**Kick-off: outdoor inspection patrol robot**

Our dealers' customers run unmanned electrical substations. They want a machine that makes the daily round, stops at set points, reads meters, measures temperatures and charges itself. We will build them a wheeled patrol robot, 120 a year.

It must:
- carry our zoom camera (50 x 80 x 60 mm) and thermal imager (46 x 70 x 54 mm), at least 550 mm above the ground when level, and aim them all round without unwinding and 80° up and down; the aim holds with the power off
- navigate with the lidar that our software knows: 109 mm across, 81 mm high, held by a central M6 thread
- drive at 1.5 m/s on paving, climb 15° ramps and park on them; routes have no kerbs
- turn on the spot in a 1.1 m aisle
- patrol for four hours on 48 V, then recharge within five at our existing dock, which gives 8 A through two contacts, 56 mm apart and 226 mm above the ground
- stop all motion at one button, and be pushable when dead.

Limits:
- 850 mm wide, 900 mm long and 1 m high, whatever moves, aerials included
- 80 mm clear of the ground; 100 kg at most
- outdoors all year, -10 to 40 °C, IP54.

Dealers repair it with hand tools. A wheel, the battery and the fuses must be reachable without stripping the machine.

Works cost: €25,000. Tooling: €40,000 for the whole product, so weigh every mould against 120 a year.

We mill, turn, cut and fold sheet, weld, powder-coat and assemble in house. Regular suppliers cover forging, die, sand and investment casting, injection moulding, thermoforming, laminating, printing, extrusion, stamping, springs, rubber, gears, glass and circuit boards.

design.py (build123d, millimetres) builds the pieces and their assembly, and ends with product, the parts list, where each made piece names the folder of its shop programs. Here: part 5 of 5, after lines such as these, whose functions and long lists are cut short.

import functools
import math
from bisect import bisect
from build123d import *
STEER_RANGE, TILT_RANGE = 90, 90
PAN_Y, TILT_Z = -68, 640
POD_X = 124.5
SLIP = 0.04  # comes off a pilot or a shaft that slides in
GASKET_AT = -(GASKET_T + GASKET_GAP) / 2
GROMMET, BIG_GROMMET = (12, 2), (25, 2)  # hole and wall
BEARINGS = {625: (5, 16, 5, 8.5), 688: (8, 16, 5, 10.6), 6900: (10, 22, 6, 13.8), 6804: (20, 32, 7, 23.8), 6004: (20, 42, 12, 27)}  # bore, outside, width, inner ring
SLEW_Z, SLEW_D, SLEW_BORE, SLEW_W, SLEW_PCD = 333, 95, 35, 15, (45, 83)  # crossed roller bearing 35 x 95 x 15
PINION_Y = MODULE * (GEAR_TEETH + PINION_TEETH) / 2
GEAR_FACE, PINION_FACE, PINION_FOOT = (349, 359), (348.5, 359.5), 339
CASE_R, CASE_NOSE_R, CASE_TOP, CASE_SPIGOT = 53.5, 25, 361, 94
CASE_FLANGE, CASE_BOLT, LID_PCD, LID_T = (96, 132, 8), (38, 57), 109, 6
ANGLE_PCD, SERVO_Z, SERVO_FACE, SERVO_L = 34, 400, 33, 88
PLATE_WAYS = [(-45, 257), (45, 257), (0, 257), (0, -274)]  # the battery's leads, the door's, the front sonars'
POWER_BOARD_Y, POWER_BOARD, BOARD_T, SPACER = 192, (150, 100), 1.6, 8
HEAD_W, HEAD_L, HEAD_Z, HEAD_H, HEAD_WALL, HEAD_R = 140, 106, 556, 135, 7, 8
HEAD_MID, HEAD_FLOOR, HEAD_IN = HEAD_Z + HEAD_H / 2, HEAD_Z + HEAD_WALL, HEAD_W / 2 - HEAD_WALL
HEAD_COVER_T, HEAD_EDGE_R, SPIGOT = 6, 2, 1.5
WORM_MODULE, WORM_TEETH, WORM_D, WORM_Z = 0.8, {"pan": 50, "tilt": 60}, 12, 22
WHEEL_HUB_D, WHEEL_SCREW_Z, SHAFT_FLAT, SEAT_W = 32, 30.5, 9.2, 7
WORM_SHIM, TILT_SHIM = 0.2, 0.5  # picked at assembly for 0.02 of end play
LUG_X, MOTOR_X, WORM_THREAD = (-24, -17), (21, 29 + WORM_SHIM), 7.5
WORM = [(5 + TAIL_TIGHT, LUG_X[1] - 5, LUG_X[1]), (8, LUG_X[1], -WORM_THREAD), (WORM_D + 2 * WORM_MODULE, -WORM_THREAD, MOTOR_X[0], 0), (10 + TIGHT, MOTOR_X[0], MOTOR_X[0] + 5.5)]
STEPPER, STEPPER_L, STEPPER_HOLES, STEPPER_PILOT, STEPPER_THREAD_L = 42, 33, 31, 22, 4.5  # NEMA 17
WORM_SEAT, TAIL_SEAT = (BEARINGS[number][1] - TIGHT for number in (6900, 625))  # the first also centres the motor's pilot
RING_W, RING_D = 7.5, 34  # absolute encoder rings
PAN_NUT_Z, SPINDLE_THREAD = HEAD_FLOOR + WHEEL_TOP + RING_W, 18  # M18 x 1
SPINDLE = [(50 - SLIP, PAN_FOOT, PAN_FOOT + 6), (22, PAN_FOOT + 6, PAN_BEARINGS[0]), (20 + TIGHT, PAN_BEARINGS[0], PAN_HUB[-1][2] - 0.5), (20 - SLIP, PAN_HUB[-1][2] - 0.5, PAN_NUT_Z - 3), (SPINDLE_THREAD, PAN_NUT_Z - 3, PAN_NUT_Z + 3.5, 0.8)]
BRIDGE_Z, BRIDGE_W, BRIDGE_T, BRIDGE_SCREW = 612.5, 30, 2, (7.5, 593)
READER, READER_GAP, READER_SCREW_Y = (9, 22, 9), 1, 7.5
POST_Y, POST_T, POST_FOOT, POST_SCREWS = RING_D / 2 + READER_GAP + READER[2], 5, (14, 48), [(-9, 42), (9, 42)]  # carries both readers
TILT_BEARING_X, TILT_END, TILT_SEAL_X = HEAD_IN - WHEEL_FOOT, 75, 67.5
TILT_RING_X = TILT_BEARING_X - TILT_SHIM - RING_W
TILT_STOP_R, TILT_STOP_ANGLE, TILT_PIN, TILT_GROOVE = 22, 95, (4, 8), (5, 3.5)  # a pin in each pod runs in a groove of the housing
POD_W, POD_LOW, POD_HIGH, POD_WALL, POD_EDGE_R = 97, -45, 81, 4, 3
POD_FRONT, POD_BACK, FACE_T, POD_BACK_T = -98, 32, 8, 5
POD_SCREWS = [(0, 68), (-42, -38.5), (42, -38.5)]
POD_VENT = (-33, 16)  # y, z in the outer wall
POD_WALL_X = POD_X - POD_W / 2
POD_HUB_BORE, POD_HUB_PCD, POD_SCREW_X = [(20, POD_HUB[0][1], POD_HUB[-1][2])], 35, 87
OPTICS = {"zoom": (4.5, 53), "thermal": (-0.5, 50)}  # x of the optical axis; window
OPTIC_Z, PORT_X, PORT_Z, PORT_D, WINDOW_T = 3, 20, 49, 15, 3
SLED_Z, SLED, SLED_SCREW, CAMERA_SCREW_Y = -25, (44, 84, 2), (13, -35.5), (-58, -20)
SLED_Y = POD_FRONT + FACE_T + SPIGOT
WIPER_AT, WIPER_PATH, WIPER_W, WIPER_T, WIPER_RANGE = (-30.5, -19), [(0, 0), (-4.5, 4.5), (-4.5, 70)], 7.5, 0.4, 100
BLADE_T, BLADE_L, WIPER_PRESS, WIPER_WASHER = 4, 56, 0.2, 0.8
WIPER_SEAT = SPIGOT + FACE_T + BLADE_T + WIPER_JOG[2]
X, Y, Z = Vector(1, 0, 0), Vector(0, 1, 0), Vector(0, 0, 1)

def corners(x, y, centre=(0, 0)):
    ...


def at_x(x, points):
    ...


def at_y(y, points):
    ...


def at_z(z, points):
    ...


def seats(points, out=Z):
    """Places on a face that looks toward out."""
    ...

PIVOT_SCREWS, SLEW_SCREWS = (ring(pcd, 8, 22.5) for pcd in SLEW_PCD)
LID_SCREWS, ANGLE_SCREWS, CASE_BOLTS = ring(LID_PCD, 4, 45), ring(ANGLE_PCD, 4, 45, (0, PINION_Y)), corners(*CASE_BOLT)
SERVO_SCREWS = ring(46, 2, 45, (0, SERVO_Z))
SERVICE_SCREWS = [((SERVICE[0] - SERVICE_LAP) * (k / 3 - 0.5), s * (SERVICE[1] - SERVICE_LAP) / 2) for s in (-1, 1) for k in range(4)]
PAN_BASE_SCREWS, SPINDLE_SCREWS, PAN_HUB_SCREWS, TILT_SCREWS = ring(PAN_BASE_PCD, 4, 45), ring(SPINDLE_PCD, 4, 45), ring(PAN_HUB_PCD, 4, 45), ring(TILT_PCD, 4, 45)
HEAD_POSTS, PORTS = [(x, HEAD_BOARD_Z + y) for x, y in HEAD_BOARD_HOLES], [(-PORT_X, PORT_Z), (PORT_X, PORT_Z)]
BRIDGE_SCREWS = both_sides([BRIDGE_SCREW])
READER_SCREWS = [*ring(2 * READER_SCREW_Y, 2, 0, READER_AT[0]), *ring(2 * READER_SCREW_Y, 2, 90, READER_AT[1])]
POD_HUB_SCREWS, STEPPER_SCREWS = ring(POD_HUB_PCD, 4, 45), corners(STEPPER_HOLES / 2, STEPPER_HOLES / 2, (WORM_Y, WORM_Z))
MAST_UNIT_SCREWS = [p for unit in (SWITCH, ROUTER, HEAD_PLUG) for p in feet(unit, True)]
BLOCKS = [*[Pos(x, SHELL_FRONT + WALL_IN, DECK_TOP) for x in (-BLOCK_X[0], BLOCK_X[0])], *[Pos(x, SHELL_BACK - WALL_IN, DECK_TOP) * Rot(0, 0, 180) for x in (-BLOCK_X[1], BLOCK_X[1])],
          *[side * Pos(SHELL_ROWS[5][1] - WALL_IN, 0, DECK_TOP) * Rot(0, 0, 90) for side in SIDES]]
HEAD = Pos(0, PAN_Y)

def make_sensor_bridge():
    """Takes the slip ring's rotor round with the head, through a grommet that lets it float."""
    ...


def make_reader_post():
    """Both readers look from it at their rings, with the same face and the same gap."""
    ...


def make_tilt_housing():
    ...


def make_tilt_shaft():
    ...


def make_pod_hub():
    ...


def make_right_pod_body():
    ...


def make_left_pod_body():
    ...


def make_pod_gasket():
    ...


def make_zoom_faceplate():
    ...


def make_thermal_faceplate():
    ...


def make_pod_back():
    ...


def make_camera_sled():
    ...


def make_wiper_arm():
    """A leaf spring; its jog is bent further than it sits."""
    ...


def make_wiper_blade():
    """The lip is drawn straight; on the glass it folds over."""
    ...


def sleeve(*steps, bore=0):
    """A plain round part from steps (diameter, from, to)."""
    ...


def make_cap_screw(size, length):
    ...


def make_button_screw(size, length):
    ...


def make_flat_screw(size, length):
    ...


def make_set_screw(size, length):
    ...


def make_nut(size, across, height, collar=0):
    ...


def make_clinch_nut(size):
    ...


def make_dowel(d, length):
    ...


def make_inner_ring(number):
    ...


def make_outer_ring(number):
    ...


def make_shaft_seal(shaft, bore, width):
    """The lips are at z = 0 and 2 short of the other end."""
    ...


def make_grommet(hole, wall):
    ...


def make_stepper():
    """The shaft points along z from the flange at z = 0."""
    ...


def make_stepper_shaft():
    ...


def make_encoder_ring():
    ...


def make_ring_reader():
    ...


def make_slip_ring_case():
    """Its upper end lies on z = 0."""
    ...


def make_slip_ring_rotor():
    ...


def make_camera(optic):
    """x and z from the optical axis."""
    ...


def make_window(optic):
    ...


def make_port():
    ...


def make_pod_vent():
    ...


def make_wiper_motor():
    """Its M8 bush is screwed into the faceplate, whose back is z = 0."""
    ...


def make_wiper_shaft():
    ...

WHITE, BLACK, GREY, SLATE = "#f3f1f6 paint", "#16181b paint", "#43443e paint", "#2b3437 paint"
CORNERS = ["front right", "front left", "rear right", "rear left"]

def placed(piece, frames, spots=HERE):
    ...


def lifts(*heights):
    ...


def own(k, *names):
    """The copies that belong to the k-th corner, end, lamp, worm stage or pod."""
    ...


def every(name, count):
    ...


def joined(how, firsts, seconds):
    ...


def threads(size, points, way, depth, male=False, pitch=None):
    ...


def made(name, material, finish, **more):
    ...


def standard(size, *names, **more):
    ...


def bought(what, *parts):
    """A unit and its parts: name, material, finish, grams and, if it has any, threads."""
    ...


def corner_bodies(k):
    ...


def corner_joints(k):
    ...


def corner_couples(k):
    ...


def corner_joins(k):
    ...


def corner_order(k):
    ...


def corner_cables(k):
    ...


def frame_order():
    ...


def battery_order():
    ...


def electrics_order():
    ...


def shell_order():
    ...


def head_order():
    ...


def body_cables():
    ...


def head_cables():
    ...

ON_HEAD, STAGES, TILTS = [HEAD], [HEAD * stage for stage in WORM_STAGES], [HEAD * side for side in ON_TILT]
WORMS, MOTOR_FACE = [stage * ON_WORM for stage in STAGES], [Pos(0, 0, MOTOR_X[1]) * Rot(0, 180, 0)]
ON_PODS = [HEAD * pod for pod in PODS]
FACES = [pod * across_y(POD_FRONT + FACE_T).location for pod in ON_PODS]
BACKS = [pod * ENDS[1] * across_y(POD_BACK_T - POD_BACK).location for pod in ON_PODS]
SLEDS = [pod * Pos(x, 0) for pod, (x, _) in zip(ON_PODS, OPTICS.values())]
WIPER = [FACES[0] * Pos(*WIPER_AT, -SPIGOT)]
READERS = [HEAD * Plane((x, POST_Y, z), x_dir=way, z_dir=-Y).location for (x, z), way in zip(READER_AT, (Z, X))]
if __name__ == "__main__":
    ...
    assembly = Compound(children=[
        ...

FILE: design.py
        *placed(make_inner_ring(6900), WORMS, lifts(WORM[-1][1])),  # Worm bearing inner
        *placed(make_outer_ring(6900), WORMS, lifts(WORM[-1][1])),  # Worm bearing outer
        *placed(make_inner_ring(625), WORMS, lifts(WORM[0][1])),  # Worm tail bearing inner
        *placed(make_outer_ring(625), WORMS, lifts(WORM[0][1])),  # Worm tail bearing outer
        *placed(sleeve((WORM_SEAT - SLIP, 0, WORM_SHIM), bore=16), WORMS, lifts(WORM[-1][1] + BEARINGS[6900][2])),  # Worm shim
        *placed(make_stepper(), WORMS, MOTOR_FACE),  # Stepper
        *placed(make_stepper_shaft(), WORMS, MOTOR_FACE),  # Stepper shaft
        *placed(make_button_screw(3, 12), STAGES, seats(at_x(MOTOR_X[0], STEPPER_SCREWS), -X)),  # Stepper screw
        *placed(make_encoder_ring(), [HEAD * Pos(0, 0, PAN_NUT_Z - RING_W), TILTS[0] * Pos(0, 0, TILT_RING_X)]),  # Encoder ring
        *placed(sleeve((28, -TILT_SHIM, 0), bore=20.1), TILTS[:1], lifts(TILT_BEARING_X)),  # Tilt shim
        *placed(make_ring_reader(), READERS),  # Ring reader
        *placed(make_cap_screw(3, 10), ON_HEAD, seats(at_y(POST_Y + POST_T, READER_SCREWS), Y)),  # Reader screw
        *placed(make_reader_post(), ON_HEAD),  # Reader post
        *placed(make_button_screw(4, 12), ON_HEAD, seats(at_z(HEAD_Z, POST_SCREWS), -Z)),  # Post screw
        *placed(make_sensor_bridge(), ON_HEAD),  # Sensor bridge
        *placed(make_clinch_nut(4), ON_HEAD, seats(at_x(HEAD_IN - BRIDGE_T, BRIDGE_SCREWS), -X)),  # Bridge nut
        *placed(make_button_screw(4, 12), ON_HEAD, seats(at_x(HEAD_W / 2, BRIDGE_SCREWS), X)),  # Bridge screw
        *placed(make_slip_ring_case(), ON_HEAD, lifts(SPINDLE[-1][2])),  # Slip ring case
        *placed(make_slip_ring_rotor(), ON_HEAD, lifts(SPINDLE[-1][2])),  # Slip ring rotor
        *placed(make_grommet(*GROMMET), ON_HEAD, lifts(BRIDGE_Z)),  # Bridge grommet
        *placed(make_tilt_housing(), TILTS),  # Tilt housing
        *placed(make_cap_screw(3, 8), TILTS, seats(at_z(TILT_END - 3, TILT_SCREWS))),  # Tilt housing screw
        *placed(make_inner_ring(6804), TILTS, lifts(TILT_BEARING_X)),  # Tilt bearing inner
        *placed(make_outer_ring(6804), TILTS, lifts(TILT_BEARING_X)),  # Tilt bearing outer
        *placed(make_shaft_seal(20, 30, 7), TILTS, [Pos(0, 0, TILT_SEAL_X + 7) * Rot(180, 0, 0)]),  # Tilt seal
        *placed(make_tilt_shaft(), TILTS[:1]),  # Tilt shaft

        *placed(make_pod_hub(), TILTS),  # Pod hub
        *placed(make_set_screw(5, 12), TILTS, seats([(SHAFT_FLAT + 12, 0, POD_SCREW_X)], X)),  # Pod set screw
        *placed(make_flat_screw(3, 10), TILTS, seats(at_z(POD_WALL_X, POD_HUB_SCREWS), -Z)),  # Pod hub screw
        *placed(make_dowel(*TILT_PIN), TILTS, [Pos(TILT_STOP_R, 0, POD_WALL_X + POD_WALL - TILT_PIN[1])]),  # Tilt stop pin
        *placed(make_right_pod_body(), ON_PODS[:1]),  # Right pod body
        *placed(make_left_pod_body(), ON_PODS[1:]),  # Left pod body
        *placed(make_pod_vent(), [pod * seats(at_x(s * POD_W / 2, [POD_VENT]), X * s)[0] for pod, s in zip(ON_PODS, (1, -1))]),  # Pod vent
        *placed(make_pod_gasket(), [end for pair in zip(FACES, BACKS) for end in pair], lifts(GASKET_AT)),  # Pod gasket
        *placed(make_zoom_faceplate(), FACES[:1]),  # Zoom faceplate
        *placed(make_thermal_faceplate(), FACES[1:]),  # Thermal faceplate
        *placed(make_cap_screw(3, 10), FACES, seats(at_z(FACE_T - 4.5, POD_SCREWS))),  # Faceplate screw
        *placed(make_pod_back(), BACKS),  # Pod back
        *placed(make_cap_screw(3, 8), BACKS, seats(at_z(POD_BACK_T - 3, POD_SCREWS))),  # Pod back screw
        *placed(make_window("zoom"), FACES[:1], [Pos(OPTICS["zoom"][0], OPTIC_Z, FACE_T)]),  # Zoom window
        *placed(make_window("thermal"), FACES[1:], [Pos(OPTICS["thermal"][0], OPTIC_Z, FACE_T)]),  # Thermal window
        *placed(make_port(), FACES[:1], seats(at_z(FACE_T, PORTS))),  # Pod lamp
        *placed(make_port(), FACES[1:], seats(at_z(FACE_T, PORTS))),  # Microphone
        *placed(make_camera_sled(), SLEDS),  # Camera sled
        *placed(make_cap_screw(3, 6), SLEDS, seats([(s * SLED_SCREW[0], SLED_Y + SLED[2], SLED_SCREW[1]) for s in (-1, 1)], Y)),  # Sled screw
        *placed(make_camera("zoom"), SLEDS[:1], lifts(OPTIC_Z)),  # Zoom camera
        *placed(make_camera("thermal"), SLEDS[1:], lifts(OPTIC_Z)),  # Thermal camera
        *placed(make_cap_screw(3, 6), SLEDS, seats([(0, y, SLED_Z - SLED[2]) for y in CAMERA_SCREW_Y], -Z)),  # Camera screw
        *placed(make_wiper_motor(), WIPER),  # Wiper motor
        *placed(make_wiper_shaft(), WIPER),  # Wiper shaft
        *placed(make_wiper_blade(), WIPER, lifts(SPIGOT + FACE_T)),  # Wiper blade
        *placed(make_wiper_arm(), WIPER, lifts(SPIGOT + FACE_T + BLADE_T)),  # Wiper arm
        *placed(sleeve((9, 0, WIPER_WASHER), bore=4.3), WIPER, lifts(WIPER_SEAT + WIPER_T)),  # Wiper washer
        *placed(make_nut(3, 5.5, 4, 1.6), WIPER, lifts(WIPER_SEAT + WIPER_T + WIPER_WASHER)),  # Wiper nut
    ])

    BAR, SHEET, EXTRUDED, STEEL = "aluminium 6061-T6", "aluminium 5052-H32", "aluminium 6063-T6", "alloy steel 42CrMo4"
    FOUR, BOTH = range(4), range(2)

    product = {
        "name": "Wheeled substation patrol robot",
        "yearly": 120,
        "pieces": {
            **made("Deck", SHEET, BLACK), **made("Rail", EXTRUDED, BLACK), **made("Beam", EXTRUDED, BLACK), **made("Belly tub", SHEET, BLACK), **made("Side box", SHEET, BLACK), **made("Box wall", SHEET, BLACK), **made("Bulkhead", SHEET, BLACK),
            **made("Rear bulkhead", SHEET, BLACK), **made("Outrigger", EXTRUDED, BLACK), **made("Lifting bar", EXTRUDED, BLACK), **made("Deck rib", SHEET, BLACK), **made("Battery runner", EXTRUDED, BLACK),
            **made("Front panel", BAR, SLATE), **made("Rear panel", BAR, SLATE), **made("Panel gasket", "rubber EPDM", "black rubber"), **made("Door gasket", "rubber EPDM", "black rubber"),
            **made("Electronics plate", SHEET, "aluminium"), **made("Service cover", SHEET, WHITE), **made("Service gasket", "foam", "black rubber"),
            **made("Rim", "aluminium A356", "#d6d4d2 paint"), **made("Hub", BAR, BLACK), **made("Axle", STEEL, "zinc steel"), **made("Collar", BAR, "aluminium"),
            **made("Motor housing", BAR, "aluminium"), **made("Motor shield", BAR, "aluminium"), **made("Rotor shaft", "steel C45", "steel"), **made("Motor can", BAR, BLACK),
            **made("Leg", BAR, BLACK), **made("Leg cover", SHEET, BLACK), **made("Leg gasket", "rubber EPDM", "black rubber"), **made("Steering arm", BAR, GREY), **made("Guard stay", "structural steel S355", BLACK), **made("Mudguard", "ASA", "#f3f1f6 plastic"),
            **made("Pivot", "stainless steel 303", "stainless steel"), **made("Steering gear", STEEL, "steel"), **made("Steering pinion", STEEL, "steel"), **made("Gear case", BAR, "aluminium"), **made("Gear lid", BAR, "aluminium"),
            **made("Shell", "ASA", "#f3f1f6 plastic"), **made("Shell block", "ASA", "white plastic"), **made("Right lamp housing", "ASA", "#26242b plastic"), **made("Left lamp housing", "ASA", "#26242b plastic"),
            **made("Lamp lens", "acrylic", "#2e3858 plastic"), **made("Light guide", "acrylic", "#dcdcff plastic"), **made("Lamp gasket", "rubber EPDM", "black rubber"),
            **made("Lamp board", "FR4", "white plastic"), **made("Power board", "FR4", "green plastic"), **made("Head board", "FR4", "green plastic"),
            **made("Mast stand", SHEET, "aluminium"), **made("Mast tray", SHEET, GREY), **made("Mast flange", SHEET, GREY), **made("Mast pad", "foam", "black rubber"), **made("Mast gasket", "rubber EPDM", "black rubber"), **made("Mast cap", BAR, GREY), **made("Lidar base", BAR, GREY),
            **made("Pan base", BAR, GREY), **made("Pan spindle", "stainless steel 303", "stainless steel"), **made("Pan spacer", "stainless steel 303", "stainless steel"), **made("Pan hub", BAR, "aluminium"),
            **made("Head housing", EXTRUDED, WHITE), **made("Head cover", BAR, WHITE), **made("Head gasket", "silicone", "white rubber"),
            **made("Worm", STEEL, "steel"), **made("Worm slider", "phosphor bronze", "bronze"), **made("Reader post", BAR, "aluminium"), **made("Worm bracket", BAR, "aluminium"), **made("Sensor bridge", SHEET, "aluminium"),
            **made("Tilt housing", BAR, "aluminium"), **made("Tilt shaft", "stainless steel 303", "stainless steel"), **made("Pod hub", BAR, "aluminium"),
            **made("Right pod body", EXTRUDED, WHITE), **made("Left pod body", EXTRUDED, WHITE), **made("Zoom faceplate", BAR, WHITE), **made("Thermal faceplate", BAR, WHITE), **made("Pod back", BAR, WHITE),
            **made("Pod gasket", "silicone", "white rubber"), **made("Camera sled", SHEET, "aluminium"), **made("Wiper arm", "stainless spring steel 301", BLACK, flexible=True),

            # Screws in metal go in with threadlocker. Those in the weather are stainless, but for the pivot's, which are class 12.9 in zinc flake; the tie, can, cap, bracket, post, bridge and cover screws have a sealing ring under the head
            **standard("ISO4762 M3x6", "Power board screw", "Head board screw", "Sled screw", "Camera screw"),
            **standard("ISO4762 M3x8", "Connector screw", "Tilt housing screw", "Pod back screw"), **standard("ISO4762 M3x10", "Head cover screw", "Faceplate screw", "Reader screw", finish="blackened steel"),
            **standard("ISO7380 M3x12", "Stepper screw", "Range sensor screw", finish="blackened steel"), **standard("ISO4762 M3x20", "Brake screw"), **standard("ISO4762 M3x40", "Tie screw", finish="blackened steel"),
            **standard("ISO4762 M4x8", "Drive screw", "Unit screw"), **standard("ISO4762 M4x10", "Deck unit screw"),
            **standard("ISO4762 M4x12", "Mudguard screw", "Gear screw", "Servo screw", "Mast unit screw", "Spindle screw", "Pan hub screw"), **standard("ISO4762 M4x14", "Lid screw"),
            **standard("ISO4762 M4x16", "Panel screw", "Door screw", finish="blackened steel"), **standard("ISO4762 M4x20", "Slewing ring screw"), **standard("ISO4762 M4x35", "Pivot screw"),
            **standard("ISO4762 M5x8", "Tray screw"), **standard("ISO4762 M5x10", "Stand screw", "Plate screw", "Clip screw"), **standard("ISO4762 M5x12", "Lidar base screw"), **standard("ISO4762 M5x16", "Shell screw"),
            **standard("ISO4762 M5x20", "Cap screw"), **standard("ISO4762 M6x16", "Case bolt", "Lidar screw"), **standard("ISO4762 M6x20", "Pan base screw"), **standard("ISO4762 M6x25", "Wheel bolt"),
            **standard("ISO4762 M8x25", "Leg bolt"), **standard("ISO7380 M3x8", "Stay screw"), **standard("ISO7380 M4x10", "Leg cover screw", "Pinion screw"), **standard("ISO7380 M4x12", "Bracket screw", "Bridge screw", "Post screw"), **standard("ISO7380 M4x14", "Service screw"),
            **standard("ISO10642 M3x10", "Pod hub screw"), **standard("ISO10642 M3x35", "Can screw", finish="blackened steel"), **standard("ISO10642 M4x12", "Angle gear screw"),
            **standard("ISO4026 M5x6", "Wheel set screw"), **standard("ISO4026 M5x12", "Pod set screw"),
            **standard("TAPPING 2.9x8", "Lamp board screw"), **standard("TAPPING 2.9x10", "Lamp screw"),
            **standard("ISO7040 M16", "Axle nut"), **standard("ISO7089 M16", "Axle washer"), **standard("ISO7089 M5", "Clip washer"), **standard("ISO7089 M4", "Wiper washer"), **standard("ISO10511 M4", "Mudguard nut"), **standard("ISO10511 M3", "Wiper nut"),
            **standard("ISO2338 3x10", "Reducer pin"), **standard("ISO2338 4x8", "Tilt stop pin"), **standard("ISO2338 4x16", "Pivot dowel"),
            **standard("ISO2338 5x16", "Leg dowel", "Cap dowel"), **standard("ISO2338 6x14", "Stop pin"), **standard("ISO2338 4x12", "Lidar pin"), **standard("ORING 70x1.5", "Can O-ring"), **standard("ORING 108.5x2", "Lidar O-ring"),
            **standard("STANDOFF M4x6", "Standoff"), **standard("CLINCH M4", "Mast unit nut", "Bridge nut"), **standard("CLINCH M5", "Stand nut"), **standard("INSERT M5x8", "Shell insert"),
            **standard("BEARING 6004", "Wheel bearing inner", "Wheel bearing outer"), **standard("BEARING 688", "Motor bearing inner", "Motor bearing outer"),
            **standard("BEARING 6804", "Pan bearing inner", "Pan bearing outer", "Tilt bearing inner", "Tilt bearing outer"),
            **standard("BEARING 6900", "Worm bearing inner", "Worm bearing outer"), **standard("BEARING 625", "Worm tail bearing inner", "Worm tail bearing outer"),

            **bought("feather key 6 x 6 x 20, form A to DIN 6885", ("Hub key", "steel C45", "steel", 5)),
            **bought("feather key 3 x 3 x 18, form A to DIN 6885", ("Pinion key", "steel C45", "steel", 1.2)),
            **bought("large-series washer, bore 4.3, 12 across, 1 thick", ("Pinion washer", "steel", "zinc steel", 0.8)),
            **bought("retaining ring for a 20 shaft, 1.2 thick, to DIN 471", ("Circlip", "spring steel", "blackened steel", 1.3)),
            **bought("rotary shaft seal 25 x 42 x 7, double lip, nbr", ("Axle seal", "rubber NBR", "black rubber", 11)),
            **bought("rotary shaft seal 55 x 70 x 8, double lip, nbr", ("Steering seal", "rubber NBR", "black rubber", 22)),
            **bought("rotary shaft seal 22 x 32 x 7, type A, nbr", ("Pan seal", "rubber NBR", "black rubber", 6)),
            **bought("rotary shaft seal 20 x 30 x 7, type A, nbr", ("Tilt seal", "rubber NBR", "black rubber", 5)),
            **bought("cable grommet, bore 21, for a 25 hole in a 2 wall, oil-resistant", ("Lid grommet", "rubber NBR", "black rubber", 2)),
            **bought("cable grommet, bore 8, for a 12 hole in a 2 wall", ("Tray grommet", "rubber", "black rubber", 0.9)),
            **bought("soft grommet, bore 8, for a 12 hole in a 2 wall", ("Bridge grommet", "silicone", "black rubber", 0.9)),
            **bought("cable grommet, bore 21, for a 25 hole in a 4 wall", ("Plate grommet", "rubber", "black rubber", 2.2)),
            **bought("split cable seal for an 18 bore and a 9 cable, 10 long", ("Leg cable seal", "rubber NBR", "black rubber", 2.8)),
            **bought("split cable seal for a 20 bore and a 9 cable, 10 long", ("Gear cable seal", "rubber NBR", "black rubber", 3.5)),
            "Wave washer": {"bought": "wave spring washer for bearing 625, 15.6 x 12.8 x 0.2, 20 N", "material": "spring steel", "finish": "bright steel", "grams": 0.1, "flexible": True},
            **bought("blind rivet nut M4, flat head, sheet 2.5-4.5, stainless", ("Service nut", "stainless steel", "stainless steel", 1.3, threads(4, [(0, 0, -5.5)], -Z, 4.5))),
            **bought("P-clip 9 mm, band 12 wide, rubber-lined steel, M5", ("P-clip band", "zinc steel", "zinc steel", 5.3), ("P-clip liner", "rubber", "black rubber", 1)),
            **bought("rubber bump stop 25 x 30 with one stud M6 x 6", ("Battery buffer", "rubber NR", "black rubber", 22, threads(6, [(0, 0, 0)], -Z, 6, True))),
            **bought("self-adhesive hollow D seal 8 x 5.8, EPDM sponge, cut to length", ("Deck seal", "rubber EPDM", "black rubber", 45)),
            **bought("edge trim for a 3 panel with a bulb on its back, cut to length", ("Mast seal", "rubber EPDM", "white rubber", 60)),
            **bought("shim ring 16 x 22 x 0.2 to DIN 988, picked for the end play", ("Worm shim", "steel", "steel", 0.3)),
            **bought("shim ring 20 x 28 x 0.5 to DIN 988, picked for the end play", ("Tilt shim", "steel", "steel", 1.2)),
            **bought("membrane vent plug M6", ("Pod vent", "stainless steel", "stainless steel", 2, threads(6, [(0, 0, 0)], -Z, 6, True))),
            **bought("wiper rubber with a lip, cut to 56", ("Wiper blade", "rubber EPDM", "black rubber", 0.7)),
            **bought("tube end plug for tube 50 x 25 x 3", ("Tube plug", "LDPE", "black plastic", 8)),
            **bought("hexagon standoff M3 x 8, male and female", ("Board spacer", "brass", "brass", 1.6, threads(3, [(0, 0, 0)], -Z, 6, True) + threads(3, [(0, 0, SPACER)], -Z, 6))),
            **bought("hex lock nut M12x1, 15 across flats, 2.5 high", ("Antenna nut", "brass", "nickel", 2, threads(12, [(0, 0, 0)], Z, 2.5, pitch=1))),
            **bought("hex lock nut M19x1, 22 across flats, 2.5 high", ("Power button nut", "brass", "nickel", 3, threads(19, [(0, 0, 0)], Z, 2.5, pitch=1))),
            **bought("hex lock nut M20x1, 24 across flats, 3 high", ("Charge socket nut", "steel", "zinc steel", 4, threads(20, [(0, 0, 0)], Z, 3, pitch=1))),
            **bought("hex lock nut M16x1, 19 across flats, 3 high", ("Release socket nut", "brass", "nickel", 3, threads(16, [(0, 0, 0)], Z, 3, pitch=1))),
            **bought("hex lock nut M18x1, 24 across flats, 3 high", ("Spindle nut", "steel", "zinc steel", 5, threads(SPINDLE_THREAD, [(0, 0, 0)], Z, 3, pitch=1))),
            **bought("solid tyre 270 x 72, block tread, for a 198 rim", ("Tyre", "rubber", "#1b1d1c rubber", 1700)),
            **bought("frameless torque motor 60 x 10, bore 33, 48 V, 0.5 N m, peak 1.4 N m, Hall sensors", ("Stator", "laminated silicon steel", "steel", 68), ("Windings", "copper, potted", "copper", 72), ("Rotor", "steel ring with neodymium magnets", "nickel", 54)),
            **bought("slim spring-applied brake 1 N m, 24 V, bore 6, 56 x 14", ("Brake body", "steel", "zinc steel", 185), ("Brake disc", "steel with friction linings", "dark grey plastic", 20)),
            **bought("magnetic motor encoder, 14 bit, 5 V, bore 6", ("Encoder reader", "PA6", "black plastic", 12), ("Encoder magnet", "brass with a magnet", "brass", 4)),
            **bought("two-stage planetary reducer 25:1, 60 x 22, 15 N m, peak 40 N m", ("Reducer ring", "steel", "blackened steel", 340), ("Reducer sun", "steel", "steel", 7), ("Reducer carrier", "steel", "steel", 40)),
            **bought("keyed hybrid connector 16, 3 x 20 A and 8 signal pins, with flange", ("Drive connector", "PA6", "black plastic", 12)),
            **bought("bolted crossed roller bearing 35 x 95 x 15, static 22.3 kN", ("Slewing ring outer", "bearing steel", "ground steel", 371),
                     ("Slewing ring inner", "bearing steel", "ground steel", 249, threads(4, at_z(0, PIVOT_SCREWS), Z, SLEW_W))),
            **bought("right-angle planetary reducer 42, 30:1, 9 N m, peak 20 N m", ("Angle gear output", "steel", "steel", 37, threads(4, [(0, 0, PINION_FOOT + 0.3)], Z, 10.7)), ("Angle gear input", "steel", "steel", 28),
                     ("Angle gear housing", "aluminium and steel", "aluminium", 420, threads(4, at_z(CASE_TOP + LID_T, ANGLE_SCREWS), Z, 8) + threads(4, at_y(PINION_Y + SERVO_FACE, SERVO_SCREWS), -Y, 8))),
            **bought("servo motor 40, 48 V, 100 W, 0.32 N m, peak 0.95 N m, multi-turn absolute encoder", ("Servo case", "aluminium and steel", "black paint", 480), ("Servo shaft", "steel", "steel", 17)),
            **bought("sealed LiFePO4 battery 48 V 30 Ah, takes 8 A from 5 degrees up, with handle, 60 A plug, 200 W heating film, and a protection board with thermistor, charge and heater switches and gauge on CAN", ("Battery", "lithium cells in a steel case", "#27508f paint", 14200)),
            **bought("two-channel servo drive 48 V, 2 x 10 A, peak 2 x 25 A, CAN, safe torque off, 24 V logic supply, and 24 V brake outputs with their own supply and a release input", ("Servo drive", "aluminium", "black paint", 450)),
            **bought("motion controller 48 V 10 W, CAN, with sonar, analogue and switch inputs, a contactor output and 12 V lamp outputs", ("Motion controller", "aluminium", "black paint", 220)),
            **bought("inertial unit 5 V 1 W", ("Inertial unit", "aluminium", "orange paint", 50)),
            **bought("fanless computer 24 V 40 W with a powered lidar port", ("Computer", "aluminium", "dark grey paint", 1200)),
            **bought("DC converter 48 V to 24 V, 150 W", ("24 V converter", "aluminium", "aluminium", 260)),
            **bought("DC converter 48 V to 12 V, 60 W", ("12 V converter", "aluminium", "aluminium", 240)),
            **bought("fuses 60 A and 15 A, 58 V, in a covered holder", ("Fuse", "PA6", "black plastic", 70)),
            **bought("five small blade fuses up to 7.5 A, 58 V, in a covered holder with a socket", ("Board fuse holder", "PA6", "black plastic", 50)),
            **bought("DC contactor 100 A, coil 48 V 3 W, with auxiliary contact", ("Contactor", "PA6", "black plastic", 190)),
            **bought("two-pole covered bus block 100 A with 58 V fuses, 4 x 40 A and 1 x 15 A", ("Bus block", "PA6 and brass", "grey plastic", 210)),
            **bought("brake chopper 59 V with a 6.8 ohm resistor, on a metal plate 500 W for a minute", ("Brake chopper", "aluminium", "aluminium", 190)),
            **bought("keyed modular connector with lever, 2 x 20 A, 12 signal pins and 2 coaxial inserts", ("Shell connector", "PA6", "grey plastic", 60)),
            **bought("keyed connector with latch, 3 x 5 A, CAN and two Ethernet links", ("Head connector", "PA6", "grey plastic", 30)),
            **bought("keyed connector with latch, 2 x 15 A and 4 signal pins", ("Door connector", "PA6", "grey plastic", 8)),
            **bought("Ethernet switch, 5 ports, 12 V 3 W", ("Ethernet switch", "steel", "dark grey paint", 200)),
            **bought("5G router 12 V 8 W", ("Router", "aluminium", "black paint", 320)),
            **bought("whip antenna 450 with loading coil, M12 bulkhead", ("Antenna", "stainless steel", "#3a3632 paint", 55, threads(12, [(0, 0, 0)], -Z, 12, True, 1))),
            **bought("sealed ultrasonic sensor 20, 12 V", ("Sonar", "PA6", "#5a6264 plastic", 9), ("Sonar face", "aluminium", "#1d2326 paint", 1)),
            **bought("charging contact 20 A, plated copper in an insulating bush", ("Charging contact", "copper and PA6", "nickel", 22)),
            **bought("sealed emergency stop mushroom button 22 mm, 2 NC, 48 V 3 A", ("Stop button body", "PA6", "yellow plastic", 14, threads(22, [(0, 0, -0.5)], -Z, 12.5, True, 1.5)), ("Stop button head", "PA6", "red plastic", 14),
                     ("Stop button nut", "PA6", "grey plastic", 4, threads(22, [(0, 0, 0)], -Z, 6, pitch=1.5)), ("Stop button contacts", "PA6", "grey plastic", 28)),
            **bought("sealed latching push switch 19 mm, 48 V 5 A", ("Power button", "stainless steel", "stainless steel", 22, threads(19, [(0, 0, 0)], -Z, 14, True, 1))),
            **bought("keyed charge socket M20, 2 x 20 A, with cap", ("Charge socket", "PA6", "black plastic", 28, threads(20, [(0, 0, 0)], -Z, 14, True, 1))),
            **bought("keyed socket M16, 24 V 2 x 5 A, with cap", ("Release socket", "brass", "nickel", 24, threads(16, [(0, 0, 0)], -Z, 14, True, 1))),
            **bought("16-line lidar 109 x 81, 12 V 12 W", ("Lidar", "aluminium", GREY, 800, threads(6, [(0, 0, 0)], Z, 11)), ("Lidar window", "PC", "#5f8a6a plastic", 70)),
            **bought("infrared range sensor 74 x 16, 5 V", ("Range sensor", "PC", "black plastic", 10), ("Range sensor eye", "PC", "#565a66 plastic", 0.3)),
            **bought("hybrid stepper motor, NEMA 17, 33 long, 1.5 A, 0.32 N m, mounting holes 4.5 deep", ("Stepper shaft", "stainless steel 303", "ground steel", 4),
                     ("Stepper", "laminated steel", "black paint", 226, threads(3, at_z(0, corners(STEPPER_HOLES / 2, STEPPER_HOLES / 2)), -Z, STEPPER_THREAD_L))),
            **{piece: {"bought": f"throated worm wheel, module 0.8, {WORM_TEETH[axis]} teeth, for a 12 worm, bore 20", "material": "phosphor bronze", "finish": "bronze", "grams": grams,
                       "threads": threads(5, [(0, -WHEEL_HUB_D / 2, WHEEL_SCREW_Z)], Y, 6)} for piece, axis, grams in (("Pan wheel", "pan", 107), ("Worm wheel", "tilt", 146))},
            **bought("magnetic encoder ring and reader 34, bore 20, absolute 18 bit", ("Encoder ring", "steel", "steel", 28),
                     ("Ring reader", "aluminium", "black paint", 5, threads(3, [(0, s * READER_SCREW_Y, 0) for s in (-1, 1)], Z, 6))),
            **bought("capsule slip ring 12.5, 3 x 5 A, CAN and two Ethernet links", ("Slip ring case", "PC", "black plastic", 9), ("Slip ring rotor", "PC", "black plastic", 3)),
            **bought("30 x zoom camera 12 V 5 W with lamp outputs", ("Zoom camera", "aluminium and glass", "black paint", 320, threads(3, [(0, y, SLED_Z - OPTIC_Z) for y in CAMERA_SCREW_Y], Z, 6))),
            **bought("thermal imager 640 x 512, 12 V 3 W with audio inputs", ("Thermal camera", "aluminium and germanium", "black paint", 240, threads(3, [(0, y, SLED_Z - OPTIC_Z) for y in CAMERA_SCREW_Y], Z, 6))),
            **bought("coated glass window 53 x 3", ("Zoom window", "glass", "#51608a plastic", 17)),
            **bought("germanium window 50 x 3", ("Thermal window", "germanium", "#5c6a8c plastic", 31)),
            **bought("sealed LED lamp 15, 12 V 1 W", ("Pod lamp", "aluminium", "chrome", 5)),
            **bought("microphone 15 behind a membrane", ("Microphone", "aluminium", "#4a4756 paint", 4)),
            **bought("wiper gear motor 16, 24 V 1 W, 0.15 N m, with angle sensor and sealed M8 bush", ("Wiper motor", "steel", "steel", 30, threads(8, [(0, 0, 0)], Z, FACE_T + SPIGOT + 1, True)),
                     ("Wiper shaft", "stainless steel", "stainless steel", 3, threads(3, [(0, 0, WIPER_SEAT + WIPER_T + WIPER_WASHER - 0.1)], Z, 4.6, True))),
        },

        "bodies": {
            "frame": ["Deck-1"],
            **{name: copies for k in FOUR for name, copies in corner_bodies(k).items()},
            "head": ["Head housing-1", "Pan hub-1", "Pan seal-1", "Sensor bridge-1", "Bridge grommet-1", "Reader post-1", "Head board-1", "Slip ring rotor-1", *every("Pan hub screw", 4), *every("Head board screw", 4),
                     *(copy for k in BOTH for copy in own(k, "Pan bearing outer", "Head gasket", "Head cover", "Head cover screw", "Worm bracket", "Bracket screw", "Worm bearing outer", "Worm tail bearing outer", "Worm shim", "Stepper", "Stepper screw",
                                                          "Ring reader", "Reader screw", "Bridge nut", "Bridge screw", "Post screw", "Tilt housing", "Tilt housing screw", "Tilt bearing outer", "Tilt seal"))],
            "cameras": ["Tilt shaft-1", "Worm wheel-1", "Wheel set screw-2", "Encoder ring-2", "Tilt shim-1", "Right pod body-1", "Left pod body-1", "Zoom faceplate-1", "Thermal faceplate-1", "Zoom window-1", "Thermal window-1",
                        "Zoom camera-1", "Thermal camera-1", "Wiper motor-1",
                        *(copy for k in BOTH for copy in own(k, "Tilt bearing inner", "Tilt stop pin", "Pod hub", "Pod set screw", "Pod hub screw", "Pod vent", "Pod gasket", "Faceplate screw", "Pod back", "Pod back screw", "Pod lamp", "Microphone",
                                                             "Camera sled", "Sled screw", "Camera screw"))],
            **{f"{axis} worm": own(k, "Worm", "Worm slider", "Worm bearing inner", "Worm tail bearing inner", "Stepper shaft") for k, axis in enumerate(("pan", "tilt"))},
            "wiper": ["Wiper shaft-1", "Wiper arm-1", "Wiper blade-1", "Wiper washer-1", "Wiper nut-1"],
        },
        # Gears run in grease, the worms in a PAO grease with MoS2. The hull's welds are continuous. The flanges of collar, gear case, lidar base, pan base, spindle, pan hub, tilt housings and pod hubs are bedded in sealant
        "joins": [
            *(join for k in FOUR for join in corner_joins(k)),
            *joined("weld", ["Beam-1", "Rear bulkhead-1", "Deck rib-1", *every("Rail", 2), *every("Outrigger", 4), *every("Side box", 2), *every("Box wall", 2)], ["Deck-1"]),
            *joined("weld", ["Beam-1", "Bulkhead-1", "Rear bulkhead-1", *every("Rail", 2), *every("Side box", 2), *every("Battery runner", 4)[::2]], ["Belly tub-1"]),
            *(join for k in BOTH for join in joined("weld", ["Beam-1", "Rear bulkhead-1", *own(k, "Side box", "Outrigger"), own(k, "Battery runner")[1]], own(k, "Rail"))),
            *(join for k in BOTH for join in joined("weld", own(k, "Outrigger"), own(k, "Lifting bar"))), *joined("weld", every("Box wall", 2), every("Side box", 2)), ["Bulkhead-1", "Beam-1", "weld"],
            *joined("press", every("Standoff", 8), 4 * ["Side box-1"] + 4 * ["Side box-2"]), *joined("press", every("Tube plug", 6), ["Beam-1", "Beam-1", "Outrigger-1", "Outrigger-2", "Outrigger-4", "Outrigger-3"]),
            ["Deck seal-1", "Deck-1", "glue"], ["Mast seal-1", "Shell-1", "glue"], *joined("crimp", every("Service nut", len(SERVICE_SCREWS)), ["Shell-1"]),  # the rivet tool folds each nut's neck against the wall
            *joined("glue", own(0, "Sonar"), ["Front panel-1"]), *joined("glue", [*own(1, "Sonar"), *every("Charging contact", 2), "Door connector-1"], ["Rear panel-1"]),
            *joined("glue", every("Shell block", len(BLOCKS)), ["Shell-1"]), *joined("press", every("Shell insert", len(BLOCKS)), every("Shell block", len(BLOCKS))),
            *(join for name in ("Lamp lens", "Light guide") for join in joined("glue", every(name, 2), ["Right lamp housing-1", "Left lamp housing-1"])),
            *joined("press", [*every("Stand nut", 4), *every("Mast unit nut", len(MAST_UNIT_SCREWS))], ["Mast stand-1"]), ["Mast flange-1", "Mast tray-1", "weld"], *joined("press", every("Cap dowel", 2), ["Mast flange-1"]),
            *joined("snap", every("Plate grommet", len(PLATE_WAYS)), ["Electronics plate-1"]), *joined("snap", every("Tray grommet", 2), ["Mast tray-1"]),
            *joined("press", every("Lidar pin", 2), ["Lidar base-1"]), ["Range sensor-1", "Lidar base-1", "glue"], ["Mast pad-1", "Lidar base-1", "glue"], ["Mast gasket-1", "Mast cap-1", "glue"],
            *joined("press", every("Pan bearing inner", 2), ["Pan spindle-1"]), *joined("press", [*every("Pan bearing outer", 2), "Pan seal-1"], ["Pan hub-1"]), ["Slip ring case-1", "Pan spindle-1", "glue"], ["Bridge grommet-1", "Sensor bridge-1", "snap"],
            *joined("press", every("Tilt bearing inner", 2), ["Tilt shaft-1"]), *joined("press", every("Tilt bearing outer", 2), every("Tilt housing", 2)), *joined("press", every("Tilt seal", 2), every("Tilt housing", 2)),
            *joined("press", every("Tilt stop pin", 2), ["Right pod body-1", "Left pod body-1"]), ["Worm wheel-1", "Tilt shaft-1", "press"], ["Encoder ring-2", "Tilt shaft-1", "glue"], *joined("press", every("Bridge nut", 2), ["Sensor bridge-1"]),
            *(join for k in BOTH for join in joined("press", own(k, "Worm bearing inner", "Worm tail bearing inner"), own(k, "Worm"))),
            *(join for k in BOTH for join in joined("press", own(k, "Worm bearing outer", "Worm tail bearing outer"), own(k, "Worm bracket"))),
            *joined("glue", ["Zoom window-1", *every("Pod lamp", 2)], ["Zoom faceplate-1"]), *joined("glue", ["Thermal window-1", *every("Microphone", 2)], ["Thermal faceplate-1"]),
            ["Wiper blade-1", "Wiper arm-1", "glue"],
        ],
        "joints": [
            *(joint for k in FOUR for joint in corner_joints(k)),
            {"name": "pan", "type": "hinge", "on": "frame", "moves": "head", "at": [0, PAN_Y, HEAD_Z], "axis": [0, 0, 1]},
            {"name": "tilt", "type": "hinge", "on": "head", "moves": "cameras", "at": [0, PAN_Y, TILT_Z], "axis": [-1, 0, 0], "range": [-TILT_RANGE, TILT_RANGE]},
            *({"name": f"{axis} worm", "type": "hinge", "on": "head", "moves": f"{axis} worm", "at": list(worm.position), "axis": list(Plane(worm).z_dir)} for axis, worm in zip(("pan", "tilt"), WORMS)),
            {"name": "wiper", "type": "hinge", "on": "cameras", "moves": "wiper", "at": list(WIPER[0].position), "axis": [0, 1, 0], "range": [0, WIPER_RANGE]},
        ],
        "couples": [
            *(couple for k in FOUR for couple in corner_couples(k)),
            *({"follows": f"{axis} worm", "drive": axis, "ratio": -WORM_TEETH[axis], "between": [f"Worm-{k + 1}", wheel]} for k, (axis, wheel) in enumerate((("pan", "Pan wheel-1"), ("tilt", "Worm wheel-1")))),
        ],
        "drives": [
            *({"joint": f"{name} steer", "by": own(k, "Servo case", "Servo shaft"), "rated": 20, "peak": 60, "speed": 90} for k, name in enumerate(CORNERS)),
            *({"joint": f"{name} wheel", "by": own(k, "Stator", "Rotor"), "rated": 11, "peak": 31, "speed": 720, "brake": True} for k, name in enumerate(CORNERS)),
            {"joint": "pan", "by": own(0, "Stepper", "Stepper shaft"), "rated": 2.2, "peak": 4.3, "speed": 60},
            {"joint": "tilt", "by": own(1, "Stepper", "Stepper shaft"), "rated": 2.2, "peak": 4.3, "speed": 30},
            {"joint": "wiper", "by": ["Wiper motor-1", "Wiper shaft-1"], "rated": 0.15, "peak": 0.3, "speed": 180},
        ],
        "rolls": {"along": [0, -1, 0], "wheels": [[f"{name} wheel", f"Tyre-{k + 1}"] for k, name in enumerate(CORNERS)]},
        "tools": [{"on": "Zoom camera-1", "at": [POD_X + OPTICS["zoom"][0], PAN_Y + POD_FRONT, TILT_Z + OPTIC_Z], "payload_kg": 0}],  # its sensors are all that it carries
        # Rails
        #   48 V, 60 A: battery, main fuse, contactor, fused bus block, then two cores of 6 mm2 behind 40 A to each of the four two-channel servo drives (25 A peak a channel). The chopper takes what braking gives above 59 V.
        #   48 V, 15 A, ahead of the contactor on a fuse of its own: power board. It takes the dock's and the socket's charge (8 A) through ideal diodes, and behind 7.5 A clamps surges and starts the converters and the controller softly.
        #   The board's five small fuses stand behind the rear cover: the 7.5 A, and one each for the 24 V of drives, brakes, head board and head motors.
        #   In a frost the battery's protection board first feeds the heating film from the dock, and then lets the charge in.
        #   24 V, 6 A: computer, which feeds the lidar; by way of the power board, the drives' logic and, through the slip ring, the head board.
        #   24 V, 4 A, cut by the stop button: the four brakes and, through the slip ring, pan, tilt and wiper.
        #   12 V, 5 A: Ethernet switch and router.
        # Drives and inputs
        #   Wheel motor, brake and encoder: the outer drive of that side, by one hybrid cable through lid, gear, pivot, arm and leg to the connector in the leg.
        #   Steering servo and its encoder: the inner drive of that side, by one hybrid cable. All four drives hang on the controller's CAN and enable line.
        #   Pan and tilt steppers, ring encoders and wiper: head board, on the controller's CAN through the slip ring.
        #   Cameras: Ethernet and 12 V from the head board through the tilt shaft; they feed pod lamps and microphones. The wiper's leads run in the zoom camera's cable.
        #   Front sonars, range sensor, inertial unit and both lamp boards: motion controller. Rear sonars, the battery's gauge and the volts on dock and socket: the controller, by way of the power board.
        #   Contactor: the controller closes it once the bus is precharged, and reads its auxiliary contact. A charger on the socket holds it open.
        #   Stop button: one contact feeds the precharge, the contactor's coil and the relay of the cut 24 V, the other lies in the drives' enable line. All eleven motors lose power and the brakes close; the computer stays on.
        #   Release socket: 24 V from outside opens the four brakes of a dead robot, so that it can be pushed.
        "cables": [*(run for k in FOUR for run in corner_cables(k)), *body_cables(), *head_cables()],
        "order": [*frame_order(), *(step for k in FOUR for step in corner_order(k)), *electrics_order(), *shell_order(), *head_order(), *battery_order()],
        "show": [
            {"light": True, "seconds": 0.2},
            {"move": {"roll": 600}, "seconds": 1.5},
            {"move": {f"{name} steer": 47 * s for name, s in zip(CORNERS, (-1, 1, 1, -1))}, "seconds": 0.8},
            {"move": {"pan": 60, "tilt": 35}, "seconds": 1.2},
            {"move": {"pan": -45, "tilt": -15, "wiper": WIPER_RANGE}, "seconds": 1.8},
            {"move": {"pan": 0, "tilt": 0, "wiper": 0, **{f"{name} steer": 0 for name in CORNERS}}, "seconds": 0.9},
            {"move": {"roll": 0}, "seconds": 1.5},
        ],
        "spec": {"grams": 80000, "volts": 48},
    }
